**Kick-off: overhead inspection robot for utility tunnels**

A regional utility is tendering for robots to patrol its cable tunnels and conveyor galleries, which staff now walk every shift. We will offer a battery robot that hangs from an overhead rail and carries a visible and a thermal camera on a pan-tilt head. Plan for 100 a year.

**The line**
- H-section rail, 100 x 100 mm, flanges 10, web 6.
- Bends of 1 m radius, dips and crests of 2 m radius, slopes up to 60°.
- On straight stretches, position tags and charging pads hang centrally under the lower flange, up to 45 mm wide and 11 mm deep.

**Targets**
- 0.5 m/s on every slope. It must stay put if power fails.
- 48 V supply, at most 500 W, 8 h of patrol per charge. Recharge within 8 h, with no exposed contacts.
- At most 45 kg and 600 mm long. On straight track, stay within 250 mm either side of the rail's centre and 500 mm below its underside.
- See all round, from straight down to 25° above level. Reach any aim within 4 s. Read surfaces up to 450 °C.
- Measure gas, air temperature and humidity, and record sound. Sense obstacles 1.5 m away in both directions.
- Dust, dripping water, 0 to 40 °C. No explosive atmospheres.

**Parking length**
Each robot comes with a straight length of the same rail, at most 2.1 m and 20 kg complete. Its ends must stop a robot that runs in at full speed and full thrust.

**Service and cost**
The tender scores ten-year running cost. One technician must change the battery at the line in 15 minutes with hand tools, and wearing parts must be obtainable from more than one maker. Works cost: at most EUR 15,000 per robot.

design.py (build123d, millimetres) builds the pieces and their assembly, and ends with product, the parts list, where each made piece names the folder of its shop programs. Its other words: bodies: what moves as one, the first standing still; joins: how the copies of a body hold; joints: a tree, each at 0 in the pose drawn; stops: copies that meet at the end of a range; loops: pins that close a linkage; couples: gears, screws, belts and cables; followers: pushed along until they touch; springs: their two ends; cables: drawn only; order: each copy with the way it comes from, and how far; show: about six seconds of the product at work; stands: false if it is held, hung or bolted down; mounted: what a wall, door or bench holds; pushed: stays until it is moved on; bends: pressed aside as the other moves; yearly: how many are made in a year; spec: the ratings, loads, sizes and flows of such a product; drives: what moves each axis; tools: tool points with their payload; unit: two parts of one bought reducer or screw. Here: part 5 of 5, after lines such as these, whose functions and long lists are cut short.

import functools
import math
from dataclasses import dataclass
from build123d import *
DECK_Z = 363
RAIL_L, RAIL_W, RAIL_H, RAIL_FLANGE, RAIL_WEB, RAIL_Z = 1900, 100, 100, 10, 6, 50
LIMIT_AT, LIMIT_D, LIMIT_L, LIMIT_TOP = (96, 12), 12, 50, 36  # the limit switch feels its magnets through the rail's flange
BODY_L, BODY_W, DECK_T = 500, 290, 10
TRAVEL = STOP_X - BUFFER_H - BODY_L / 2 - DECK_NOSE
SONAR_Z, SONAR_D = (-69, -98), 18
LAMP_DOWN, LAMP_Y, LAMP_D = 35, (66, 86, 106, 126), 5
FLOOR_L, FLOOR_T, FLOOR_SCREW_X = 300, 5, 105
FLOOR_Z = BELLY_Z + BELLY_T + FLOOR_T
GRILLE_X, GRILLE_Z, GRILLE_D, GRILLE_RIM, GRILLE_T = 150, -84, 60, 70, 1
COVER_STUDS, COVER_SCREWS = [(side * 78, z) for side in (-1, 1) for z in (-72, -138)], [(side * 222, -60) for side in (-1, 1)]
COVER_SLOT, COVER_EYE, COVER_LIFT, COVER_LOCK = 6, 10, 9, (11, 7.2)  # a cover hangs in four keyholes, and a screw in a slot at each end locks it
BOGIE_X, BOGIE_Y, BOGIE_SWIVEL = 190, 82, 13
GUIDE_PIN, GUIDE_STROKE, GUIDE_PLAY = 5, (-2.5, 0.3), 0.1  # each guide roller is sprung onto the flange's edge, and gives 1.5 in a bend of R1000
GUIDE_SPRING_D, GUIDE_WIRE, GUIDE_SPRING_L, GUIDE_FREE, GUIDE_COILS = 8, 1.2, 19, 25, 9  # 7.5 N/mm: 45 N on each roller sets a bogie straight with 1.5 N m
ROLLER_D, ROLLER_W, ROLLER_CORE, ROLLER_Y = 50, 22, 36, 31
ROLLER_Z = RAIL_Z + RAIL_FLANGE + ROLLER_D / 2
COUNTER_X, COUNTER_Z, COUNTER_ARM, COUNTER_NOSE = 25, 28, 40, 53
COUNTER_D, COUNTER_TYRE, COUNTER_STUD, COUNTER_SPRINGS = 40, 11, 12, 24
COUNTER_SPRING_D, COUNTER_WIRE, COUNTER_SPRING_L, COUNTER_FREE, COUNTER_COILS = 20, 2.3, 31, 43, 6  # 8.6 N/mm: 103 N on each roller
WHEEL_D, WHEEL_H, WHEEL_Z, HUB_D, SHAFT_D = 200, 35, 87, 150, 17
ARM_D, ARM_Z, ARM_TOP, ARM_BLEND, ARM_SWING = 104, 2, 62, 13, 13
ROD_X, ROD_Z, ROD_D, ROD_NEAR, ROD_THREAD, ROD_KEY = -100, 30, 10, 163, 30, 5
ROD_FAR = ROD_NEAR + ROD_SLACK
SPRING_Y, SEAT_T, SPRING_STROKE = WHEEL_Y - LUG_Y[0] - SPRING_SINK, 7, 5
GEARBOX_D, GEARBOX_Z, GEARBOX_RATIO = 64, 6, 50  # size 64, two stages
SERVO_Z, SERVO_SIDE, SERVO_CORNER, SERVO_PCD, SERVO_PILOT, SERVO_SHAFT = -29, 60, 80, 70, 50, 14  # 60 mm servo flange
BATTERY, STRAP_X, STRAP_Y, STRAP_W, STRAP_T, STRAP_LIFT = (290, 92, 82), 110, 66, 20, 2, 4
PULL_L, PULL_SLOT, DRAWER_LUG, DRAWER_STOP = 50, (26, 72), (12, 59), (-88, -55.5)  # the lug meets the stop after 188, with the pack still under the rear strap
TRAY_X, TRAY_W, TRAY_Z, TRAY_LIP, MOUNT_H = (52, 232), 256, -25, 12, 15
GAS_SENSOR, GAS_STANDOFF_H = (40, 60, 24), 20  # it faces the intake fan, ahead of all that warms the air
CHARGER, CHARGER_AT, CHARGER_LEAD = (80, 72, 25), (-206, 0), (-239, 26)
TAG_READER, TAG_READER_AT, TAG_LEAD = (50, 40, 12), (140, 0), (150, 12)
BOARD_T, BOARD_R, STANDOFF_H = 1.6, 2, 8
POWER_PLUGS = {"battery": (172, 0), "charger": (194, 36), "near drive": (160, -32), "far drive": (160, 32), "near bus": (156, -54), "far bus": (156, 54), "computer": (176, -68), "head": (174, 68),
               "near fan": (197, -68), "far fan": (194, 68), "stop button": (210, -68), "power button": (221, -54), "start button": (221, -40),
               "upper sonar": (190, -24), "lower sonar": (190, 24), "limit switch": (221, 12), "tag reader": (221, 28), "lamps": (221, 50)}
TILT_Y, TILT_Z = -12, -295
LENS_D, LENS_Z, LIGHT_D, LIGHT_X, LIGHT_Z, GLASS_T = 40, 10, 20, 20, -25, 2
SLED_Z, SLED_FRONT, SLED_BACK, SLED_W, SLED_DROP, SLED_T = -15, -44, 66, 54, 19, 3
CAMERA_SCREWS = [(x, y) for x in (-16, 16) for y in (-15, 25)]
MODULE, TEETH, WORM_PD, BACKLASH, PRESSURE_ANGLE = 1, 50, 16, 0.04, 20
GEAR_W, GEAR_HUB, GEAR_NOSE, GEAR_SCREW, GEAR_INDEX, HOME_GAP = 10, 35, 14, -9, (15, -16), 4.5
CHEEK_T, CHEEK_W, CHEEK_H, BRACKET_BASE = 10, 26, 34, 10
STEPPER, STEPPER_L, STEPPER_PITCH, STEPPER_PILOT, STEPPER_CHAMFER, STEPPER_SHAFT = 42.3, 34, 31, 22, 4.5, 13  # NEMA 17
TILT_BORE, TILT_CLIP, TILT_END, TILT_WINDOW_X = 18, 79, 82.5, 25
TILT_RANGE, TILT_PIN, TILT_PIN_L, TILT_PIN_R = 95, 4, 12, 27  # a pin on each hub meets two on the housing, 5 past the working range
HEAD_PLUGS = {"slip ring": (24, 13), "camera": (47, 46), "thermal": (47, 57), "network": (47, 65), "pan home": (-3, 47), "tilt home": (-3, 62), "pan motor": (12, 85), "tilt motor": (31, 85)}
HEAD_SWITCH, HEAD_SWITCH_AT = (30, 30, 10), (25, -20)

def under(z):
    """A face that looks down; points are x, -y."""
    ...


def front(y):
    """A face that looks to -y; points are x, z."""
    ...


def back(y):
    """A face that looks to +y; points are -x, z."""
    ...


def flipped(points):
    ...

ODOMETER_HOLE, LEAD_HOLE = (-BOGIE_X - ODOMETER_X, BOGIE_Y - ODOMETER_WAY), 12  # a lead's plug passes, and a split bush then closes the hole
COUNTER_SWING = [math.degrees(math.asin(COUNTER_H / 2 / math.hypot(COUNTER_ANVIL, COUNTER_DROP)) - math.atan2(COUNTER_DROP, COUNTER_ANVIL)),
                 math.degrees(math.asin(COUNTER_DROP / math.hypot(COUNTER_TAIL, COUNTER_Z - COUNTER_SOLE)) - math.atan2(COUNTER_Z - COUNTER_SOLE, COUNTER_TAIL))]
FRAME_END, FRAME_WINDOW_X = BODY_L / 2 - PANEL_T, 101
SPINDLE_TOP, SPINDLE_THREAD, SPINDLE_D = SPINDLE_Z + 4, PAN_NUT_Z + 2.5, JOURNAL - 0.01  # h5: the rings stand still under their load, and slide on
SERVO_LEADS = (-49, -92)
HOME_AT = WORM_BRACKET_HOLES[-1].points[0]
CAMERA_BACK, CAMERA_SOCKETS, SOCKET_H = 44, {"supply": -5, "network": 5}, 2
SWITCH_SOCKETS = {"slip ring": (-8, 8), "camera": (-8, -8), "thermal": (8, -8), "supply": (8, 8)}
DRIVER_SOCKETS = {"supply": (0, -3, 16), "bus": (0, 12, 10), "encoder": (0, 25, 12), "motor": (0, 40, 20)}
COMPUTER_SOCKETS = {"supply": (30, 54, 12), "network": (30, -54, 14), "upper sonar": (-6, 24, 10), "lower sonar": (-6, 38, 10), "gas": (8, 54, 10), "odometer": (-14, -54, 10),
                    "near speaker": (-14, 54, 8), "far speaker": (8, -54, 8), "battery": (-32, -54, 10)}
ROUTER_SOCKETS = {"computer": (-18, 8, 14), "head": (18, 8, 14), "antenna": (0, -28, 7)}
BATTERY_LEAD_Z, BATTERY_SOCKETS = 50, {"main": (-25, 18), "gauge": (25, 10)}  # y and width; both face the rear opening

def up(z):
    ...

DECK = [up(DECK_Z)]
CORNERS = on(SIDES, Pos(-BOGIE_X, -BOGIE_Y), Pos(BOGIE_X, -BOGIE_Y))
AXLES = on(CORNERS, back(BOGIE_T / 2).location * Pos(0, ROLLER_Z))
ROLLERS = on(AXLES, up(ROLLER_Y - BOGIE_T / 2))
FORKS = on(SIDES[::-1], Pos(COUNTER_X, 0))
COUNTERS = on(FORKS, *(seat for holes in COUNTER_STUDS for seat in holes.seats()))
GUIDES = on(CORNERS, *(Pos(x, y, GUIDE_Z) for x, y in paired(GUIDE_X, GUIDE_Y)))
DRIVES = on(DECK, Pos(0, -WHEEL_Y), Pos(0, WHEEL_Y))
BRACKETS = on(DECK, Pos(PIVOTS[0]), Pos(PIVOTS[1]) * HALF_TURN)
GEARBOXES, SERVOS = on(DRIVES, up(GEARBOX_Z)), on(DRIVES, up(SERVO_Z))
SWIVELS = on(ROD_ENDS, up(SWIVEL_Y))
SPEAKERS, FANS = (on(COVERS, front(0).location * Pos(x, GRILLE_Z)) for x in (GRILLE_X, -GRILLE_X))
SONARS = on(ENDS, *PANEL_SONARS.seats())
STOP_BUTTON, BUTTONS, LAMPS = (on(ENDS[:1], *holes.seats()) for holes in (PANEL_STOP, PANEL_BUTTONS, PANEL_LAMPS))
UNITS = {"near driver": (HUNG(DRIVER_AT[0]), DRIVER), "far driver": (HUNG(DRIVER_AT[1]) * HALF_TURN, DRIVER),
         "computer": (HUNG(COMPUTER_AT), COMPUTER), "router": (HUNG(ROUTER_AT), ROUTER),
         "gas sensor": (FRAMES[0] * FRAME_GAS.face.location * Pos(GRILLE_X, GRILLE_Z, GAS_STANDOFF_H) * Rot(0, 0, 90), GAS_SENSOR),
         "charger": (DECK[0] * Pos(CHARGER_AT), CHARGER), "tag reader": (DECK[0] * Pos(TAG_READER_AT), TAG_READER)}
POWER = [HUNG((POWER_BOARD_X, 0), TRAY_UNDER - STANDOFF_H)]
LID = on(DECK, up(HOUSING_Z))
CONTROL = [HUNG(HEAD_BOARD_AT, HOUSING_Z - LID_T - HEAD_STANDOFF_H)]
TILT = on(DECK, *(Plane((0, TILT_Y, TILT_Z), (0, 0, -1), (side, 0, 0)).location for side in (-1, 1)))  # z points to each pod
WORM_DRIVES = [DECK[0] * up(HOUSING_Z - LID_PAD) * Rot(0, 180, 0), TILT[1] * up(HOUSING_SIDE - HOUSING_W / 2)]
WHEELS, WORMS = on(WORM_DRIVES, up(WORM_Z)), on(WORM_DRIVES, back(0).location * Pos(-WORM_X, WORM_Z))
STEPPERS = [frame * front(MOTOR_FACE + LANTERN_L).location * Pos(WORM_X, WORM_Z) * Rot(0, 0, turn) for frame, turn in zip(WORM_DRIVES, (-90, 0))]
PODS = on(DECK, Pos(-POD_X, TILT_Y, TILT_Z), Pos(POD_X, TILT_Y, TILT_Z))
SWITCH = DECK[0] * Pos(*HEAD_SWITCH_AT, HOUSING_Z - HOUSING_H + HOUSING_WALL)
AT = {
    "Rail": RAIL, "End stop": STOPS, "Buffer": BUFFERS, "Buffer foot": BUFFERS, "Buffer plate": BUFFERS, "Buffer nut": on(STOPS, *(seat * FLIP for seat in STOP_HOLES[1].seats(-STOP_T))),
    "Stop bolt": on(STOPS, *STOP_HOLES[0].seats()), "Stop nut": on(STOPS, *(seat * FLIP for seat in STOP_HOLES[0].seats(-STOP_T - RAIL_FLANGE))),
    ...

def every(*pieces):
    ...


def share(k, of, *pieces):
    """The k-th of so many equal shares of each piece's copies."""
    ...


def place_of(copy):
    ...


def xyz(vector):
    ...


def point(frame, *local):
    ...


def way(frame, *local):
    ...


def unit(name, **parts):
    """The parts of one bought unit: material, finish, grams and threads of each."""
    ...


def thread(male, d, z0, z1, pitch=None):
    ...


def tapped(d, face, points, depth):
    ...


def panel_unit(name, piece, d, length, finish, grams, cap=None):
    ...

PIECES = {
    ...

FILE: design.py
    **unit("three-port Ethernet switch module 100 Mbit, 12 V 1 W, on an adhesive pad", Ethernet_switch=("ABS", "black plastic", 10)),
    **unit("gas, temperature and humidity sensor module 12 V 1 W, RS-485", Gas_sensor=("ABS", "white plastic", 45)),
    **unit("wireless charging receiver 54.6 V 4 A, potted", Charger=("epoxy", "#2d7098 plastic", 300)),
    **unit("RFID tag reader 12 V 1 W, potted", Tag_reader=("epoxy", "black plastic", 45)),
    **unit("adhesive Wi-Fi antenna 90 x 20", Antenna=("FR4", "black plastic", 6)),
    **unit("two-channel Hall sensor M8 x 1, 40 long, 12 V", Odometer_sensor=("stainless steel", "stainless steel", 14, thread(True, 8, 0.5, 40, 1))),
    **unit("magnetic limit switch M12 x 1, 50 long, reed contact, normally closed, 60 V 1 A, range 35", Limit_switch=("stainless steel", "stainless steel", 25, thread(True, LIMIT_D, -0.6, 0.6 - LIMIT_L, 1))),
    **unit("actuating magnet 90 x 18 x 12, neodymium in a plastic case", Limit_magnet=("PA6", "black plastic", 75)),
    **unit("multipole ring magnet 36 x 27 x 2, 32 poles", Odometer_magnet=("bonded ferrite", "black plastic", 3)),
    **unit("Hall-effect home switch 12 V on a flange", Home_switch=("PBT", "black plastic", 2)),
    **unit("30x zoom block camera 1080p, 12 V 5 W, Ethernet", Zoom_camera=("aluminium", "black paint", 260, *tapped(3, under(SLED_Z), flipped(CAMERA_SCREWS), 6))),
    **unit("radiometric thermal camera 640 x 512, -20 to 550 C, 12 V 3 W, Ethernet", Thermal_camera=("aluminium", "black paint", 200, *tapped(3, under(SLED_Z), flipped(CAMERA_SCREWS), 6))),
    **unit("LED fill light 12 V 1 W, 18 mm, with lens", Light=("aluminium", "aluminium", 7, thread(False, 3, 0, 6))),
    **unit("glass window 40 x 2", Camera_window=("glass", "clear", 6.3)), **unit("glass window 20 x 2", Light_window=("glass", "clear", 1.6)),
    **unit("germanium window 40 x 2, coated", Thermal_window=("germanium", "smoked clear glass", 13.4)),
    **panel_unit("ultrasonic distance sensor M18, 12 V, 2 m", "Sonar", SONAR_D, 25, "black plastic", 30),
    **panel_unit("panel LED indicator 5 mm, 12 V", "Lamp", LAMP_D, 8, "#12384f plastic", 2),
    **panel_unit("sealed latching stop button 19 mm, two normally closed contacts, 48 V 3 A", "Stop button", 19, 16, "stainless steel", 16, "white plastic"),
    **panel_unit("sealed latching push button 16 mm, 48 V 3 A", "Button", 16, 15, "stainless steel", 10, "white plastic"),
    **panel_unit("sealed momentary push button 16 mm, 48 V 3 A", "Start button", 16, 15, "stainless steel", 10, "white plastic"),
}
for clip in ("Roller circlip", "Axle circlip", "Guide clip", "Pod circlip", "Wave washer"):
    PIECES[clip]["flexible"] = True

HAND, END, CORNER, AXIS = ("near", "far"), ("rear", "front"), ("near rear", "near front", "far front", "far rear"), ("pan", "tilt")
ARMS, KEYS = every("Near arm", "Far arm"), ("stop button", "power button", "start button")
TRACK = every("Rail", "End stop", "Buffer", "Buffer foot", "Buffer plate", "Buffer nut", "Stop bolt", "Stop nut", "Limit magnet", "Limit screw")
BODIES = {
    "rail": TRACK,
    **{f"{name} bogie": share(k, 4, "Bogie", "Bogie bush", "Drop pin", "Roller axle", "Axle nut", "Roller bearing inner", "Axle circlip", "Guide spring") for k, name in enumerate(CORNER)},
    **{f"{name} roller": share(k, 4, "Roller core", "Roller tread", "Roller bearing outer", "Roller circlip") for k, name in enumerate(CORNER)},
    **{f"{name} fork": share(k, 2, "Counter fork", "Fork pin", "Counter stud") for k, name in enumerate(END)},
    **{f"counter roller {k + 1}": [copy] for k, copy in enumerate(every("Counter roller"))},
    **{f"yoke {k + 1}": share(k, len(GUIDES), "Guide yoke", "Guide pin", "Guide clip", "Guide sleeve") for k in range(len(GUIDES))},
    **{f"guide {k + 1}": [copy] for k, copy in enumerate(every("Guide roller"))},
    **{f"{name} arm": [ARMS[k]] + share(k, 2, "Arm bush", "Swivel ring", "Gearbox case", "Gearbox screw", "Motor neck", "Neck screw", "Motor flange", "Flange screw",
                                      "Servo stator", "Servo brake", "Servo encoder", "Servo screw") for k, name in enumerate(HAND)},
    **{f"{name} swivel": share(k, 2, "Swivel ball", "Spring cup") for k, name in enumerate(HAND)},
    **{f"{name} wheel": share(k, 2, "Gearbox output", "Wheel shaft", "Shaft screw", "Shaft dowel", "Wheel key", "Wheel hub", "Hub bush", "Wheel tread", "Wheel washer", "Wheel screw") for k, name in enumerate(HAND)},
    **{f"{name} rotor": share(k, 2, "Servo rotor", "Gearbox input") for k, name in enumerate(HAND)},
    "tie rod": every("Tie rod", "Spring seat", "Spring nut", "Rod cap"),
    **{name: [cap] for name, cap in zip(KEYS, every("Stop button cap", "Button cap", "Start button cap"))},
    **{f"{name} fan": share(k, 2, "Fan rotor") for k, name in enumerate(HAND)},
    "head": every("Head housing", "Housing lid", "Lid screw", "Slip ring rotor", "Pan bearing housing", "Pan housing screw", "Pan seal", "Pan bearing outer", "Worm bracket", "Pan bracket screw",
                  "Tilt bracket screw", "Worm shim", "Motor lantern", "Nose bearing outer", "Worm bearing outer", "Stepper stator", "Stepper screw", "Home switch", "Home screw", "Head board", "Head standoff",
                  "Head board screw", "Ethernet switch", "Mesh washer", "Tilt stop pin", "Tilt bearing cap", "Tilt cap screw", "Tilt seal", "Tilt bearing outer"),
    **{f"{name} worm": share(k, 2, "Worm", "Coupling hub", "Coupling disc", "Worm set screw", "Nose bearing inner", "Worm bearing inner", "Stepper shaft") for k, name in enumerate(AXIS)},
    "pods": every("Tilt shaft", "Cable bush", "Tilt bearing inner", "Pod hub", "Pod hub screw", "Pod set screw", "Camera pod", "Thermal pod", "Pod cap", "Pod cap screw", "Camera window",
                  "Tilt key", "Wave washer", "Pod circlip", "Hub pin", "Lens ring",
                  "Thermal window", "Light window", "Shield", "Shield screw", "Sled", "Sled screw", "Zoom camera", "Thermal camera", "Camera screw", "Light", "Light screw")
    + share(1, 2, "Worm wheel", "Wheel set screw", "Index magnet"),
}
BODIES["far rear bogie"] += every("Odometer sensor", "Odometer nut")
BODIES["far rear roller"] += every("Odometer magnet")
BODIES["carriage"] = [copy for copy in every(*AT) if not any(copy in body for body in BODIES.values())]


def joined(how, parts, hosts):
    """Each part with its host; the hosts take equal shares of the parts."""
    return [[part, hosts[n * len(hosts) // len(parts)], how] for n, part in enumerate(parts)]


# Screws without a lock nut get thread locker, and dowels and pins retaining compound
# The head's lid, bearing caps, pod hubs and pod caps, and each screw through its walls, are bedded in sealing compound
JOINS = [
    *(join for part, host in (("Deck dowel", "Deck"), ("Shaft dowel", "Wheel shaft"), ("Upper pivot pin", "Post"), ("Lower pivot pin", "Post"), ("Bogie bush", "Bogie"), ("Drop pin", "Bogie"),
                              ("Roller bearing outer", "Roller core"), ("Fork bush", "Fork base"), ("Fork pin", "Counter fork"), ("Guide pin", "Guide yoke"),
                              ("Pivot socket", "Deck"), ("Hub bush", "Wheel hub"), ("Cover insert", "Side cover"),
                              ("Pan seal", "Pan bearing housing"), ("Pan bearing outer", "Pan bearing housing"), ("Tilt seal", "Tilt bearing cap"), ("Tilt bearing outer", "Tilt bearing cap"),
                              ("Nose bearing outer", "Worm bracket"), ("Tilt stop pin", "Head housing"), ("Hub pin", "Pod hub"), ("Cable bush", "Tilt shaft"), ("Deck bush", "Deck"), ("Rod cap", "Tie rod"))
      for join in joined("press", every(part), every(host))),
    *joined("press", every("Arm bush"), ARMS), *joined("press", every("Swivel ring"), ARMS), *joined("clamp", every("Motor flange"), every("Motor neck")),
    *joined("press", every("Clinch nut")[:8], every("Front tray")), *joined("press", every("Clinch nut")[8:], every("Rear tray")),
    *joined("glue", every("Battery pad"), every("Battery strap")), ["Cable duct-1", "Floor-1", "glue"],
    *joined("overmould", every("Roller tread"), every("Roller core")), *joined("overmould", every("Wheel tread"), every("Wheel hub")),
    *joined("glue", every("Grille"), every("Side cover")), *joined("glue", every("Index magnet"), every("Worm wheel")),
    *joined("glue", every("Camera window", "Light window"), every("Camera pod")), *joined("glue", every("Lens ring"), every("Camera pod", "Thermal pod")),
    *joined("glue", every("End seal", "Side seal"), every("Deck")), ["Ethernet switch-1", "Head housing-1", "glue"],
    *joined("glue", every("Speaker gasket"), every("Grille")[::2]), *joined("glue", every("Fan collar"), every("Grille")[1::2]), *joined("press", every("Filter"), every("Fan collar")),
    ["Thermal window-1", "Thermal pod-1", "glue"], ["Antenna-1", "Side cover-2", "glue"], ["Odometer magnet-1", "Roller core-4", "glue"],
]


def hinge(name, parent, frame, moves=None, **more):
    return {"name": name, "type": "hinge", "on": parent, "moves": moves or name, "at": point(frame), "axis": way(frame), **more}


JOINTS = [
    {"name": "travel", "type": "slide", "on": "rail", "moves": "carriage", "at": point(AT["Rail"][0]), "axis": [1, 0, 0], "range": [-TRAVEL, TRAVEL]},
    *(hinge(f"{name} bogie", "carriage", CORNERS[k] * up(ROLLER_Z), range=[-BOGIE_SWIVEL, BOGIE_SWIVEL]) for k, name in enumerate(CORNER)),
    *(hinge(f"{name} roller", f"{name} bogie", ROLLERS[k] * up(ROLLER_W / 2)) for k, name in enumerate(CORNER)),
    *(hinge(f"{name} fork", "carriage", FORKS[k] * front(0).location * Pos(0, COUNTER_Z), range=[round(angle, 2) for angle in COUNTER_SWING]) for k, name in enumerate(END)),
    *(hinge(f"counter roller {k + 1}", f"{END[k // 2]} fork", frame * up(1 + COUNTER_TYRE / 2)) for k, frame in enumerate(COUNTERS)),
    *({**hinge(f"yoke {k + 1}", f"{CORNER[k // 2]} bogie", frame * back(0).location), "type": "slide", "range": [GUIDE_STROKE[0], 0]} for k, frame in enumerate(GUIDES)),  # from the slot's end to the flange
    *(hinge(f"guide {k + 1}", f"yoke {k + 1}", frame) for k, frame in enumerate(GUIDES)),
    *(hinge(f"{name} arm", "carriage", BRACKETS[k] * up(ROD_Z), range=[-ARM_SWING, ARM_SWING]) for k, name in enumerate(HAND)),
    *(hinge(f"{name} wheel", f"{name} arm", DRIVES[k] * up(WHEEL_Z)) for k, name in enumerate(HAND)),
    *(hinge(f"{name} rotor", f"{name} arm", SERVOS[k]) for k, name in enumerate(HAND)),
    {**hinge("near swivel", "near arm", SWIVELS[0], range=[-ARM_SWING, ARM_SWING]), "axis": [0, 0, 1]},
    {**hinge("tie rod", "near swivel", SWIVELS[0]), "type": "slide", "range": [-SPRING_STROKE, SPRING_STROKE]},
    {**hinge("far swivel", "tie rod", SWIVELS[1]), "type": "slide", "range": [-SPRING_STROKE, SPRING_STROKE]},
    *({**hinge(name, "carriage", frame), "type": "slide", "range": [-2, 0]} for name, frame in zip(KEYS, STOP_BUTTON + BUTTONS)),
    *(hinge(f"{name} fan", "carriage", FANS[k]) for k, name in enumerate(HAND)),
    hinge("pan", "carriage", LID[0], "head", range=[-180, 180]),  # the slip ring lets it turn on without end
    hinge("tilt", "head", TILT[1], "pods", range=[-TILT_RANGE, TILT_RANGE]),
    *(hinge(f"{name} worm", "head", WORMS[k]) for k, name in enumerate(AXIS)),
]

X, Y, Z = Vector(1, 0, 0), Vector(0, 1, 0), Vector(0, 0, 1)


def put(copies, direction=Z, travel=40):
    return [{"put": [copies] if isinstance(copies, str) else copies, "from": xyz(direction), "travel": travel}]


def fit(copies, travel=30, sign=1):
    """Screws, nuts, pins and bushes come along their own axes; those that come the same way share a step."""
    ways = {}
    for copy in copies:
        ways.setdefault(tuple(way(place_of(copy), 0, 0, sign)), []).append(copy)
    return [step for direction, alike in ways.items() for step in put(alike, direction, travel)]


def led(copy, *moves):
    """One copy that comes in round a corner; the moves go from its place outward."""
    return [{"put": [copy], "path": [xyz(move) for move in moves]}]


def outward(copy, frame):
    """The level direction from a frame's origin to a copy."""
    reach = place_of(copy).position - frame.position
    return Vector(reach.X, reach.Y).normalized()


def group(name, *steps):
    return [{"group": name, "steps": [step for some in steps for step in some]}]


def corner_steps(k):
    mine, inward = lambda *pieces: share(k, 4, *pieces), Vector(way(AXLES[k]))
    rings = lambda n: share(2 * k + n, 8, "Roller bearing inner", "Roller bearing outer")
    guide = lambda n, *pieces: share(2 * k + n, len(GUIDES), *pieces)
    guides = [step for n in (0, 1) for pieces in (["Guide spring"], ["Guide yoke"], ["Guide roller", "Guide sleeve"]) for step in put(guide(n, *pieces), inward)]
    odometer = k == 3
    return [*group(f"roller {k}", put(mine("Roller core")), put(mine("Roller tread"), inward), put(rings(1), -inward), put(rings(0), -inward), put(mine("Roller circlip"), -inward),
                   put(mine("Roller axle"), -inward, 50), put(mine("Axle circlip"), inward), put("Odometer magnet-1", -inward, 60) * odometer),
            *group(f"corner {k}", put(mine("Bogie")), fit(mine("Bogie bush", "Drop pin"), 20), guides, put(mine("Guide pin"), -Z), put(mine("Guide clip"), inward, 15),
                   (put("Odometer sensor-1", -inward, 50) + put("Odometer nut-1", inward)) * odometer, put(f"@roller {k}", inward), fit(mine("Axle nut")),
                   put(mine("Post"), -inward, 60), fit(mine("Upper pivot pin", "Lower pivot pin")))]


def fork_steps(k):
    rollers = [step for n in (0, 1) for step in fit(share(2 * k + n, 4, "Counter roller", "Counter stud"))]
    return group(f"fork {k}", put(share(k, 2, "Counter fork")), rollers)


def drive_steps(k):
    mine = lambda *pieces: share(k, 2, *pieces)
    return [*group(f"gearbox {k}", put(mine("Gearbox case", "Gearbox input", "Gearbox output")), put(mine("Wheel shaft")), fit(mine("Shaft dowel", "Shaft screw")), fit(mine("Wheel key"))),
            *group(f"drive {k}", put(ARMS[k]), fit(mine("Arm bush", "Swivel ball", "Swivel ring")), put(f"@gearbox {k}", -Z, 130), fit(mine("Gearbox screw"), 60), put(mine("Motor neck"), -Z), fit(mine("Neck screw"), 50)),
            *group(f"wheel {k}", put(mine("Wheel hub")), put(mine("Wheel tread")), put(mine("Hub bush")))]


def hang_motor(k):
    mine = lambda *pieces: share(k, 2, *pieces)
    return [*put(mine("Motor flange"), -Z), *fit(mine("Flange screw")[::-1], 20), *put(mine("Servo stator", "Servo brake", "Servo encoder", "Servo rotor"), -Z), *fit(mine("Servo screw"), 110)]


def side_steps(k):
    mine, out = lambda *pieces: share(k, 2, *pieces), Vector(way(FANS[k]))
    gas = fit(every("Gas standoff")) + fit(every("Gas sensor")) + fit(every("Unit screw")[8:])
    return [*group(f"cover {k}", put(mine("Side cover")), fit(mine("Cover insert", "Grille")), fit(mine("Fan collar", "Speaker gasket")), fit(mine("Filter")), fit(mine("Cover screw")[:len(COVER_STUDS)]), fit(every("Antenna")) * k),
            *group(f"side {k}", put(mine("Side frame")), fit(mine("Speaker standoff")), fit(mine("Speaker"), 40), fit(mine("Speaker screw")), put(mine("Fan frame", "Fan rotor"), out), fit(mine("Fan screw")), gas * (k == 0))]


def hang_cover(k):
    return led(f"@cover {k}", Z * COVER_LIFT, Vector(way(FANS[k])) * 80) + fit(share(k, 2, "Cover screw")[len(COVER_STUDS):])


def panel_steps(k):
    fittings = share(k, 2, "Sonar") + every("Lamp", "Stop button", "Button", "Start button") * (k == 0)
    nuts = [copy.replace("-", " nut-") for copy in fittings]
    caps = [copy.replace("-", " cap-") for copy in fittings if "utton" in copy]
    return group(f"end {k}", put(every("Front panel", "Rear panel")[k]), fit(fittings + caps, 50), fit(nuts, 50, -1))


def worm_steps(k):
    mine, along = lambda *pieces: share(k, 2, *pieces), Vector(way(WORMS[k]))
    return [*group(f"worm drive {k}", put(mine("Worm bracket")), put(mine("Nose bearing inner", "Nose bearing outer"), along, 70), put(mine("Worm"), along, 70),
                   put(mine("Worm bearing inner", "Worm bearing outer"), along), put(mine("Worm shim"), along), put(mine("Coupling hub", "Coupling disc"), along), fit(mine("Worm set screw")[:1]),
                   put(mine("Motor lantern"), along), put(mine("Stepper stator", "Stepper shaft"), along), fit(mine("Stepper screw"), 36), fit(mine("Worm set screw")[1:]),
                   (fit(mine("Home switch")) + fit(mine("Home screw"))) * k),
            *group(f"worm wheel {k}", put(mine("Worm wheel")), fit(mine("Index magnet")))]

def pod_steps(k):
    mine, out = lambda *pieces: share(k, 2, *pieces), Vector(way(TILT[k]))
    shell, lens, windows = (("Camera pod-1", "Zoom camera-1", every("Camera window", "Light window")), ("Thermal pod-1", "Thermal camera-1", every("Thermal window")))[k]
    return [*group(f"cap {k}", put(mine("Tilt bearing cap")), put(mine("Tilt bearing inner", "Tilt bearing outer"), -out), put(mine("Tilt seal"), out)),
            *group(f"sled {k}", put(mine("Sled")), (fit(every("Light")) + fit(every("Light screw"))) * (k == 0), put(lens), fit(mine("Camera screw")), put(mine("Pod cap"), Y), fit(mine("Sled screw"), 12)),
            *group(f"pod {k}", put(shell), fit(windows), fit(mine("Lens ring"), 130), put(mine("Pod hub"), -out), fit(mine("Pod hub screw")), fit(mine("Hub pin")),
                   put(mine("Shield"), -Z), fit(mine("Shield screw")))]


def hang_pod(k):
    """The pod goes on open; its camera's leads are drawn out of the shaft and plugged in, and the sled then slides in from behind."""
    mine, out = lambda *pieces: share(k, 2, *pieces), Vector(way(TILT[k]))
    return [*fit([f"Tilt key-{2 * k + 1}"], 10), *put(f"@pod {k}", out), *led(*mine("Pod circlip"), out * 8, Y * 100), *fit(mine("Pod set screw")), *put(f"@sled {k}", Y, 130), *fit(mine("Pod cap screw"))]


def adapter_steps():
    return [step for copy in every("Adapter screw") for step in led(copy, -Z * 29, outward(copy, DECK[0]) * 150)]


# The head's lid goes on last, so that its board is plugged while it is still open
# To run the robot onto the rail, or push it without power, the rod's cap is pulled off and the far spring nut backed off 50, which frees both springs; drawn up until they are 34 long, it sets the pinch
ORDER = [
    *(step for k in range(4) for step in corner_steps(k)),
    *(step for steps in (fork_steps, drive_steps, side_steps, panel_steps, worm_steps, pod_steps) for k in (0, 1) for step in steps(k)),
    *group("pan bearings", put("Pan bearing housing-1"), put(share(0, 2, "Pan bearing inner", "Pan bearing outer")), put("Pan spacer-1", -Z),
           put(share(1, 2, "Pan bearing inner", "Pan bearing outer"), -Z), put("Pan seal-1")),
    *group("spindle", put("Head base-1"), put("Pan spindle-1", Z, 90), fit(every("Spindle screw")), put(every("Slip ring stator", "Slip ring rotor"), Z, 60), fit(every("Slip ring screw"))),
    *group("pan", put("Housing lid-1"), put("@pan bearings"), fit(every("Pan housing screw")), put("@worm drive 0", -Z), fit(every("Mesh washer")[:2]), fit(every("Pan bracket screw")),
           put("@worm wheel 0", X, 70), put("@spindle", Z, 80), put("Pan key-1", -Z), put("Tab washer-1", -Z), put("Spindle nut-1", -Z), fit(["Wheel set screw-1"], 12), fit(["Home switch-1"]), fit(["Home screw-1"]),
           fit(every("Head standoff")), fit(every("Head board")), fit(every("Head board screw"))),
    *group("tilt shaft", put("Tilt shaft-1"), fit(["Tilt key-2"])),
    *group("head", put("Head housing-1"), fit(every("Tilt stop pin")), put("Ethernet switch-1", Z, 160), led("@worm drive 1", X * 20, Z * 150), fit(every("Mesh washer")[2:]), fit(every("Tilt bracket screw")),
           put("@worm wheel 1", Z, 120), put("@tilt shaft", X, 170), put("Wave washer-1", X), led("Cable bush-1", Y * 10, Z * 100),
           put("@cap 0", -X), put("@cap 1", X), fit(every("Tilt cap screw")), fit(["Wheel set screw-2"]), hang_pod(0), hang_pod(1),
           put("@pan", Z, 80), fit(every("Lid screw")), put("Adapter-1"), fit(every("Base screw")), fit(every("Lip screw"), 12)),
    *(step for k in (0, 1) for step in group(f"strap {k}", put(share(k, 2, "Battery strap")), put(share(k, 2, "Battery pad"), -Z, 90))),
    *group("forks", put("Fork base-1"), fit(every("Fork bush"), 15), put(["@fork 0", "@fork 1"]), fit(every("Fork pin"), 60), put(every("Counter spring"), -Z)),
    *group("drawer", put("Battery tray-1"), put("Battery-1")),
    *group("floor", put("Floor-1"), put("Cable duct-1"), put(every("Strap spacer")[:-1]), put(["@strap 0", "@strap 1"]), fit(every("Strap screw")),
           put("@drawer", -X, FLOOR_L + PULL_L), fit(every("Drawer screw")), put(every("Strap spacer")[-1]), put("Thumb screw-1")),
    *group("front tray", put("Front tray-1"), fit(every("Clinch nut")[:8]), fit(every("Servo driver", "Power standoff")), fit(every("Unit screw")[:4]), fit(every("Power board")), fit(every("Power board screw"))),
    *group("rear tray", put("Rear tray-1"), fit(every("Clinch nut")[8:]), put("Grommet-1"), fit(every("Computer", "Router")), fit(every("Unit screw")[4:8])),
    *group("robot", put("Deck-1"), fit(every("Deck bush", "Deck dowel")), put(every("Pivot socket", "End seal", "Side seal"), -Z), fit(every("Charger", "Tag reader")), fit(every("Deck unit screw")),
           put("Limit switch-1", Z, 60), put("Limit nut-1"), put("@forks"), fit(every("Fork screw")), put([f"@corner {k}" for k in range(4)]), fit(every("Post screw")),
           put(every("Motor boot")), put(["@drive 0", "@drive 1"], Z, 110), put(every("Pivot bracket")), fit(every("Bracket screw")), fit(every("Pivot screw"), 100), hang_motor(1), hang_motor(0),
           put(["@wheel 0", "@wheel 1"]), fit(every("Wheel washer")), fit(every("Wheel screw")), put("Tie rod-1", -Y, ROD_NEAR + ROD_FAR),
           *(fit(every(piece), 125) for piece in ("Spring cup", "Spring", "Spring seat", "Spring nut")),
           fit(every("Rubber mount")), put(["@front tray", "@rear tray"], -Z), fit(every("Mount nut")), put(["@side 0", "@side 1"], -Z, 150), fit(every("Tie screw"), 95), hang_cover(0), hang_cover(1),
           put("@floor", -Z, 110), fit(every("Floor screw")), put("Belly panel-1", -Z), fit(every("Belly screw")), put("@head", -Z), adapter_steps(),
           put("@end 0", X, 60), put("@end 1", -X, 60), fit(every("Panel screw"))),
    *put("Rail-1"), *put("@robot", X, (RAIL_L + BODY_L) / 2), *fit(every("Rod cap")), *put(every("End stop"), -Z), *fit(every("Stop bolt"), 40),
    *(step for k in (0, 1) for step in fit(share(k, 2, "Buffer", "Buffer foot", "Buffer plate"))), *fit(every("Buffer nut")), *fit(every("Limit magnet"), 60), *fit(every("Limit screw")),
    *({"put": share(k, 2, "Stop nut"), "path": [[0, 0, 15], [side * 50, 0, 0]]} for k, side in enumerate((1, -1))),
]


def cable(d, finish, body, *corners):
    """A cable from corner to corner, bent at 3.2 diameters; a body's name among the corners hands it over to that body."""
    stations = []
    for corner in corners:
        if isinstance(corner, str):
            body = corner
        else:
            stations.append((body, Vector(corner) + Z * DECK_Z))
    runs = [(b - a).normalized() for (_, a), (_, b) in zip(stations, stations[1:])]
    through = [(*stations[0], runs[0])]
    for (body, corner), before, after in zip(stations[1:], runs, runs[1:]):
        reach = 3.2 * d * math.tan(math.radians(before.get_angle(after)) / 2)
        through += [(body, corner - before * reach, before), (body, corner + after * reach, after)]
    through.append((*stations[-1], runs[-1]))
    return {"d": d, "finish": finish, "through": [[body, xyz(at), xyz(run)] for body, at, run in through]}


def spot(frame, *local):
    return Vector(point(frame, *local)) - Z * DECK_Z


def lead(frame, *zs):
    """Corners on a fitting's axis."""
    return [spot(frame, 0, 0, z) for z in zs]


def drop(at, z):
    """A plug that points down, and the corner under it."""
    return [Vector(at), Vector(Vector(at).X, Vector(at).Y, z)]


def socket(name, sockets, which, z):
    frame, size = UNITS[name]
    return drop(spot(frame, *sockets[which][:2], size[2] + SOCKET_H), z)


def power(which, z):
    return drop((*POWER_PLUGS[which], spot(POWER[0]).Z - BOARD_T), z)


def control(which, z):
    return drop((*HEAD_PLUGS[which], spot(CONTROL[0]).Z - BOARD_T), z)


def computer(which, z):
    return socket("computer", COMPUTER_SOCKETS, which, z)


def drive_cables(k):
    side, name = 2 * k - 1, HAND[k]
    driver = lambda which, z: socket(f"{name} driver", DRIVER_SOCKETS, which, z)
    motor, encoder = (spot(SERVOS[k], SERVO_SIDE / 2 + 10, 0, z) for z in SERVO_LEADS)
    loop = motor.Z - 33  # slack for the arm's swing
    return [cable(5, MAINS, "carriage", *power(f"{name} drive", -80), (152, side * 60, -80), *driver("supply", -80)[::-1]),
            cable(3, SIGNAL, "carriage", *power(f"{name} bus", -71), *driver("bus", -71)[::-1]),
            cable(5, MAINS, "carriage", *driver("motor", loop), (motor.X + 32, motor.Y, loop), f"{name} arm", motor + X * 32, motor),
            cable(4, SIGNAL, "carriage", *driver("encoder", encoder.Z), f"{name} arm", encoder + X * 14, encoder)]


def switch(which, z):
    return drop(spot(SWITCH, *SWITCH_SOCKETS[which], HEAD_SWITCH[2] + SOCKET_H), z)


def camera_cables(k):
    """Supply and network, side by side through the tilt shaft."""
    side, name, pod, x = 2 * k - 1, ("camera", "thermal")[k], spot(PODS[k]), TILT_WINDOW_X + 4 * k - 2
    turn, behind = side * (TILT_END + 3.5), TILT_Y + CAMERA_BACK + 12
    starts = {"supply": [*control(name, -325), (x, 28, -325)], "network": [*switch(name, -335), (x, 20, -335)]}
    return [cable(2.5, SIGNAL, "head", *starts[which], (x, starts[which][-1][1], TILT_Z - z / 2.5), "pods", (x, TILT_Y, TILT_Z - z / 2.5), (turn, TILT_Y, TILT_Z - z / 2.5), (turn, behind, TILT_Z + z),
                  (pod.X, behind, TILT_Z + z), (pod.X, TILT_Y + CAMERA_BACK + SOCKET_H, TILT_Z + z)) for which, z in CAMERA_SOCKETS.items()]


def head_way(side):
    """Down a slot in the floor, along the belly panel, and through the adapter, whose well holds the plugs, to the slip ring."""
    slot = FLOOR_Z - FLOOR_T + 2
    return [(side * 82, 82, LANE_Z + 6), (side * 60, 60, slot), (side * 2.5, 2.5, slot), (side * 2.5, 2.5, SPINDLE_TOP + 2)]


MAINS, SIGNAL, LANE_Z = "#d06a1a rubber", "black rubber", -138
PACK = [Vector(-BATTERY[0] / 2 - 4, y, FLOOR_Z + STRAP_T + BATTERY_LEAD_Z) for y, _ in BATTERY_SOCKETS.values()]
LANES = {"battery": -76, "computer": -84, "charger": -90, "speaker": -96, "fan": -102}  # side by side in the duct, and all clear of the drawer's way
HOME_LEADS = [spot(frame, *(Vector(HOME_AT) + Vector(GEAR_INDEX)) / 2 + Z * (CHEEK_H + 3)) for frame in WORM_DRIVES]
STEPPER_LEADS = [spot(frame, -STEPPER / 2 - 5, 0, 5.5 - STEPPER_L) for frame in STEPPERS]

# Supply rails
#   48 V, 15 A fuse: battery (13S4P, 20 Ah, own protection and thermistor) on keyed XT60 plugs at its rear end and on the board. The wireless receiver charges it at 4 A through a 6.3 A fuse on the power board.
#   48 V drives, 10 A rated and 22 A for a second: from the main fuse through the DC drive relay to both servo drivers.
#   48 V logic, 3 A fuse: through the power button to the two 12 V converters, one on each board.
#   12 V body, 3 A: a 3 A fuse for computer and router; a 1 A fuse for fans, sonars, tag reader, lamps, relay coils and the stop loop.
#   12 V head, 3 A, behind a 2 A fuse and a diode, and 3.3 V, 0.1 A: stepper drivers, home switches and the head's controller; a 1.5 A fuse for cameras, lights and Ethernet switch.
# Loads and inputs
#   Servo motors (5 A, 11 A peak) and their 24 V spring brakes: a servo driver each, by the motor cable; encoders: the same driver, by the encoder cable.
#   Servo drivers and head board: the computer's CAN bus, through the power board, the bus cables and the head cable.
#   Stop loop: the stop button's first contact and the limit switch feed a hold relay, which only the start button sets; held down, that button bridges the limit switch, to run off its magnet.
#     The hold relay charges the drivers' capacitors through 47 ohm and a time-lag fuse of 0.315 A. The drive relay closes 0.3 s later, and only if they have taken their charge.
#     Through the stop button's second contact and the computer's watchdog relay it feeds the enable line:
#     both drivers' safe torque off, the head's motor relay (by the slip ring), an input of the computer, and a lamp.
#     When the loop opens, all four axes lose their torque and the brakes close at once; the drive relay drops 50 ms later, and nothing runs until start is pressed.
#     The watchdog opens only the enable line, so after a reboot the robot goes on by itself.
#   Pan and tilt steppers (0.8 A): an A4988 each on the head board, behind the motor relay; home switches: its controller's inputs; the worms hold the head without power.
#   Cameras: 12 V from the head board and Ethernet from the head's switch, through the hollow tilt shaft. Lights: a transistor on the head board, by the zoom camera's supply lead.
#   Head: 48 V, CAN and enable by the head cable, and Ethernet from the router, both through the slip ring.
#   Front sonars, tag reader, limit switch, lamps and fans: plugs on the power board, whose signals go on by the computer's cable. The near fan draws air in over the gas sensor; the far one blows it out.
#   Rear sonars, odometer, gas sensor, speakers and the battery's charge gauge: the computer's own sockets. Router: 12 V and Ethernet from the computer; antenna: its coaxial lead.
# The charging station and the rail's radio tags belong to the site, and hang in the lane under the flange; the cables' ties and plugs are left out
CABLES = [
    cable(6, MAINS, "carriage", *power("battery", LANE_Z), (150, LANES["battery"], LANE_Z), (-85, LANES["battery"], LANE_Z), (-120, LANES["battery"], -112), (-172, LANES["battery"], -112), PACK[0] - X * 23, PACK[0]),
    cable(4, MAINS, "carriage", *drop(CHARGER_LEAD, -40), (CHARGER_LEAD[0], LANES["charger"], -40), (CHARGER_LEAD[0], LANES["charger"], -100), (-175, LANES["charger"], LANE_Z),
          (POWER_PLUGS["charger"][0], LANES["charger"], LANE_Z), (POWER_PLUGS["charger"][0], -40, -118), *power("charger", -118)[::-1]),
    cable(3, SIGNAL, "carriage", *computer("battery", PACK[1].Z), PACK[1] - X * 25, PACK[1]),
    *drive_cables(0), *drive_cables(1),
    cable(5, SIGNAL, "carriage", *power("computer", LANE_Z), (150, LANES["computer"], LANE_Z), (-125, LANES["computer"], LANE_Z), *computer("supply", LANE_Z)[::-1]),
    cable(4, SIGNAL, "carriage", *computer("network", -76), *socket("router", ROUTER_SOCKETS, "computer", -76)[::-1]),
    cable(4, MAINS, "carriage", *power("head", LANE_Z + 6), (104, 92, LANE_Z + 6), *head_way(1)),
    cable(4, SIGNAL, "carriage", *socket("router", ROUTER_SOCKETS, "head", -80), (-96, 96, -105), *head_way(-1)),
    cable(2, SIGNAL, "carriage", *socket("router", ROUTER_SOCKETS, "antenna", GRILLE_Z), (-FRAME_WINDOW_X, 125, GRILLE_Z), (-FRAME_WINDOW_X, 160, GRILLE_Z), *lead(AT["Antenna"][0] * Pos(-38, 0), 12, 2)),
    cable(3, SIGNAL, "carriage", *computer("gas", GRILLE_Z), *lead(UNITS["gas sensor"][0], GAS_SENSOR[2] + 16, GAS_SENSOR[2] + SOCKET_H)),
    cable(3, SIGNAL, "carriage", *computer("far speaker", GRILLE_Z), *lead(AT["Speaker"][1], -53, -33)),
    cable(3, SIGNAL, "carriage", *computer("near speaker", -105), (-200, LANES["speaker"], -112), (-170, LANES["speaker"], LANE_Z), (GRILLE_X, LANES["speaker"], LANE_Z), *lead(AT["Speaker"][0], -53, -33)),
    cable(2.5, SIGNAL, "carriage", *computer("odometer", -70), (-200, 84, -70), (-200, 84, -42), (*ODOMETER_HOLE, -42), (*ODOMETER_HOLE, ROLLER_Z), "far rear bogie", *lead(AT["Odometer sensor"][0], 44)),
    cable(2.5, SIGNAL, "carriage", *power("tag reader", -52), (241, POWER_PLUGS["tag reader"][1], -52), (241, TAG_LEAD[1], TRAY_Z + MOUNT_H / 2), *drop(TAG_LEAD, TRAY_Z + MOUNT_H / 2)[::-1]),
    cable(2.5, SIGNAL, "carriage", *power("limit switch", -52), (241, LIMIT_AT[1], -52), (241, LIMIT_AT[1], TRAY_Z + 2.5), *drop((*LIMIT_AT, LIMIT_TOP - LIMIT_L), TRAY_Z + 2.5)[::-1]),
    cable(2, SIGNAL, "carriage", *power("near fan", -70), (180, LANES["fan"], -90), (180, LANES["fan"], LANE_Z), (-FRAME_WINDOW_X, LANES["fan"], LANE_Z), (-FRAME_WINDOW_X, LANES["fan"], -100),
          (-FRAME_WINDOW_X, -152, -100), (30 - GRILLE_X, -152, -100)),
    cable(2, SIGNAL, "carriage", *power("far fan", -100), (180, 120, -100), (FRAME_WINDOW_X, 120, -100), (FRAME_WINDOW_X, 152, -100), (GRILLE_X - 30, 152, -100)),
    *(cable(3, SIGNAL, "carriage", *power(f"{name} sonar", SONAR_Z[k]), *lead(SONARS[k], -60, -45)) for k, name in enumerate(("upper", "lower"))),
    *(cable(3, SIGNAL, "carriage", *computer(f"{name} sonar", SONAR_Z[k]), *lead(SONARS[k + 2], -58, -45)) for k, name in enumerate(("upper", "lower"))),
    *(cable(3, SIGNAL, "carriage", *power(name, -65), *lead(frame, -depth - 14, -depth)) for name, frame, depth in zip(KEYS, STOP_BUTTON + BUTTONS, (30, 26, 26))),
    *(cable(2, SIGNAL, "carriage", *(at + Y * (3 * k - 4.5) for at in power("lamps", -65)), *lead(frame, -28, -16)) for k, frame in enumerate(LAMPS)),
    cable(3, SIGNAL, "head", *control("slip ring", -278), *drop((0, 1.5, SPINDLE_TOP - 38), -278)[::-1]),
    cable(2.5, SIGNAL, "head", *drop((0, -1.5, SPINDLE_TOP - 38), -274), (0, 17, -274), (0, 17, -325), *switch("slip ring", -325)[::-1]),
    cable(2, SIGNAL, "head", *control("network", -341), *switch("supply", -341)[::-1]),
    cable(2.5, SIGNAL, "head", *control("pan motor", -284), *drop(STEPPER_LEADS[0], -284)[::-1]),
    cable(2.5, SIGNAL, "head", *control("tilt motor", -292), *drop(STEPPER_LEADS[1], -292)[::-1]),
    cable(2, SIGNAL, "head", *control("pan home", -276), *drop(HOME_LEADS[0], -276)[::-1]),
    cable(2, SIGNAL, "head", *control("tilt home", -322), HOME_LEADS[1] + X * 14, HOME_LEADS[1]),
    *camera_cables(0), *camera_cables(1),
    *(cable(1.5, SIGNAL, "pods", *(spot(PODS[0], *at) for at in ((side * 3, CAMERA_BACK + SOCKET_H, -7), (side * 3, CAMERA_BACK + 8, -7), (side * 29, CAMERA_BACK + 8, -7), (side * 29, -40, -10),
                                                                (side * LIGHT_X, -53, -8), (side * LIGHT_X, -56, LIGHT_Z + 9)))) for side in (-1, 1)),
]

product = {
    "name": "Rail-mounted inspection robot",
    "yearly": 100,
    "pieces": PIECES,
    "bodies": BODIES,
    "joins": JOINS,
    "joints": JOINTS,
    "stops": [*({"joint": "travel", "at": side * TRAVEL, "between": ["Deck-1", buffer]} for side, buffer in zip((1, -1), every("Buffer plate"))),
              *({"joint": "tilt", "at": side * TILT_RANGE, "between": ["Hub pin-2", pin]} for side, pin in zip((-1, 1), every("Tilt stop pin")[2:]))],
    "loops": [{"between": ["far swivel", "far arm"], "at": point(SWIVELS[1]), "axis": [0, 0, 1]}],
    "followers": [
        *({"joint": f"{name} arm", "between": [f"Wheel tread-{k + 1}", "Rail-1"], "toward": 2 * k - 1} for k, name in enumerate(HAND)),
        *({"joint": f"{name} bogie", "between": [f"Guide roller-{2 * k + 1}", "Rail-1"], "pushed": True} for k, name in enumerate(CORNER)),
        *({"joint": f"{name} fork", "between": [f"Counter roller-{2 * k + 1}", "Rail-1"], "toward": 1} for k, name in enumerate(END)),
    ],
    "couples": [
        *({"follows": f"{name} wheel", "drive": "travel", "friction": True, "between": [f"Wheel tread-{k + 1}", "Rail-1"]} for k, name in enumerate(HAND)),
        *({"follows": f"{name} roller", "drive": "travel", "friction": True, "between": ["Rail-1", f"Roller tread-{k + 1}"]} for k, name in enumerate(CORNER)),
        *({"follows": f"guide {k + 1}", "drive": "travel", "friction": True, "between": ["Rail-1", copy]} for k, copy in enumerate(every("Guide roller"))),
        *({"follows": f"counter roller {k + 1}", "drive": "travel", "friction": True, "between": ["Rail-1", copy]} for k, copy in enumerate(every("Counter roller"))),
        *({"follows": f"{name} rotor", "drive": f"{name} wheel", "ratio": GEARBOX_RATIO, "unit": True, "between": [f"Gearbox input-{k + 1}", f"Gearbox output-{k + 1}"]} for k, name in enumerate(HAND)),
        *({"follows": f"{name} worm", "drive": name, "ratio": -TEETH, "between": [f"Worm-{k + 1}", f"Worm wheel-{k + 1}"]} for k, name in enumerate(AXIS)),
    ],
    "springs": [*({"copy": f"Spring-{k + 1}", "from": [f"{name} swivel", point(AT["Spring"][k])], "to": ["tie rod", point(AT["Spring seat"][k])]} for k, name in enumerate(HAND)),
                *({"copy": f"Counter spring-{k + 1}", "from": ["carriage", point(frame)], "to": [f"{END[k // 2]} fork", point(frame, 0, 0, COUNTER_SPRING_L)]} for k, frame in enumerate(AT["Counter spring"])),
                *({"copy": f"Guide spring-{k + 1}", "from": [f"{CORNER[k // 2]} bogie", point(frame)], "to": [f"yoke {k + 1}", point(frame, 0, 0, GUIDE_SPRING_L)]} for k, frame in enumerate(AT["Guide spring"]))],
    "bends": [list(pair) for pair in zip(every("Motor boot"), every("Motor neck"))],
    "drives": [
        *({"joint": f"{name} wheel", "by": [f"Servo stator-{k + 1}", f"Servo rotor-{k + 1}"], "rated": 29, "peak": 60, "speed": 290, "brake": True} for k, name in enumerate(HAND)),  # 0.64 N m x 50 x 0.9
        *({"joint": name, "by": [f"Stepper stator-{k + 1}", f"Stepper shaft-{k + 1}"], "rated": 2, "peak": 3, "speed": speed} for k, (name, speed) in enumerate(zip(AXIS, (60, 40)))),  # 0.17 N m x 50 x 0.36
    ],
    "tools": [{"on": "Camera pod-1", "at": point(AT["Camera window"][0]), "payload_kg": 0}],  # it carries nothing but its own cameras
    "cables": CABLES,
    "order": ORDER,
    "show": [{"move": {"travel": -350, "pan": -40, "tilt": 20}, "seconds": 1.2}, {"move": {"pan": 60, "tilt": 65}, "seconds": 1.4}, {"move": {"travel": 350, "tilt": -25}, "seconds": 1.8},
             {"move": {"pan": 150, "tilt": 40}, "seconds": 1.4}, {"move": {"travel": 0, "pan": 0, "tilt": 0}, "seconds": 2}],
    "stands": False,
    "mounted": ["Rail-1"],
    "spec": {"grams": 40000 + 15700, "volts": 48, "watts": 500, "run_hours": 8},
}
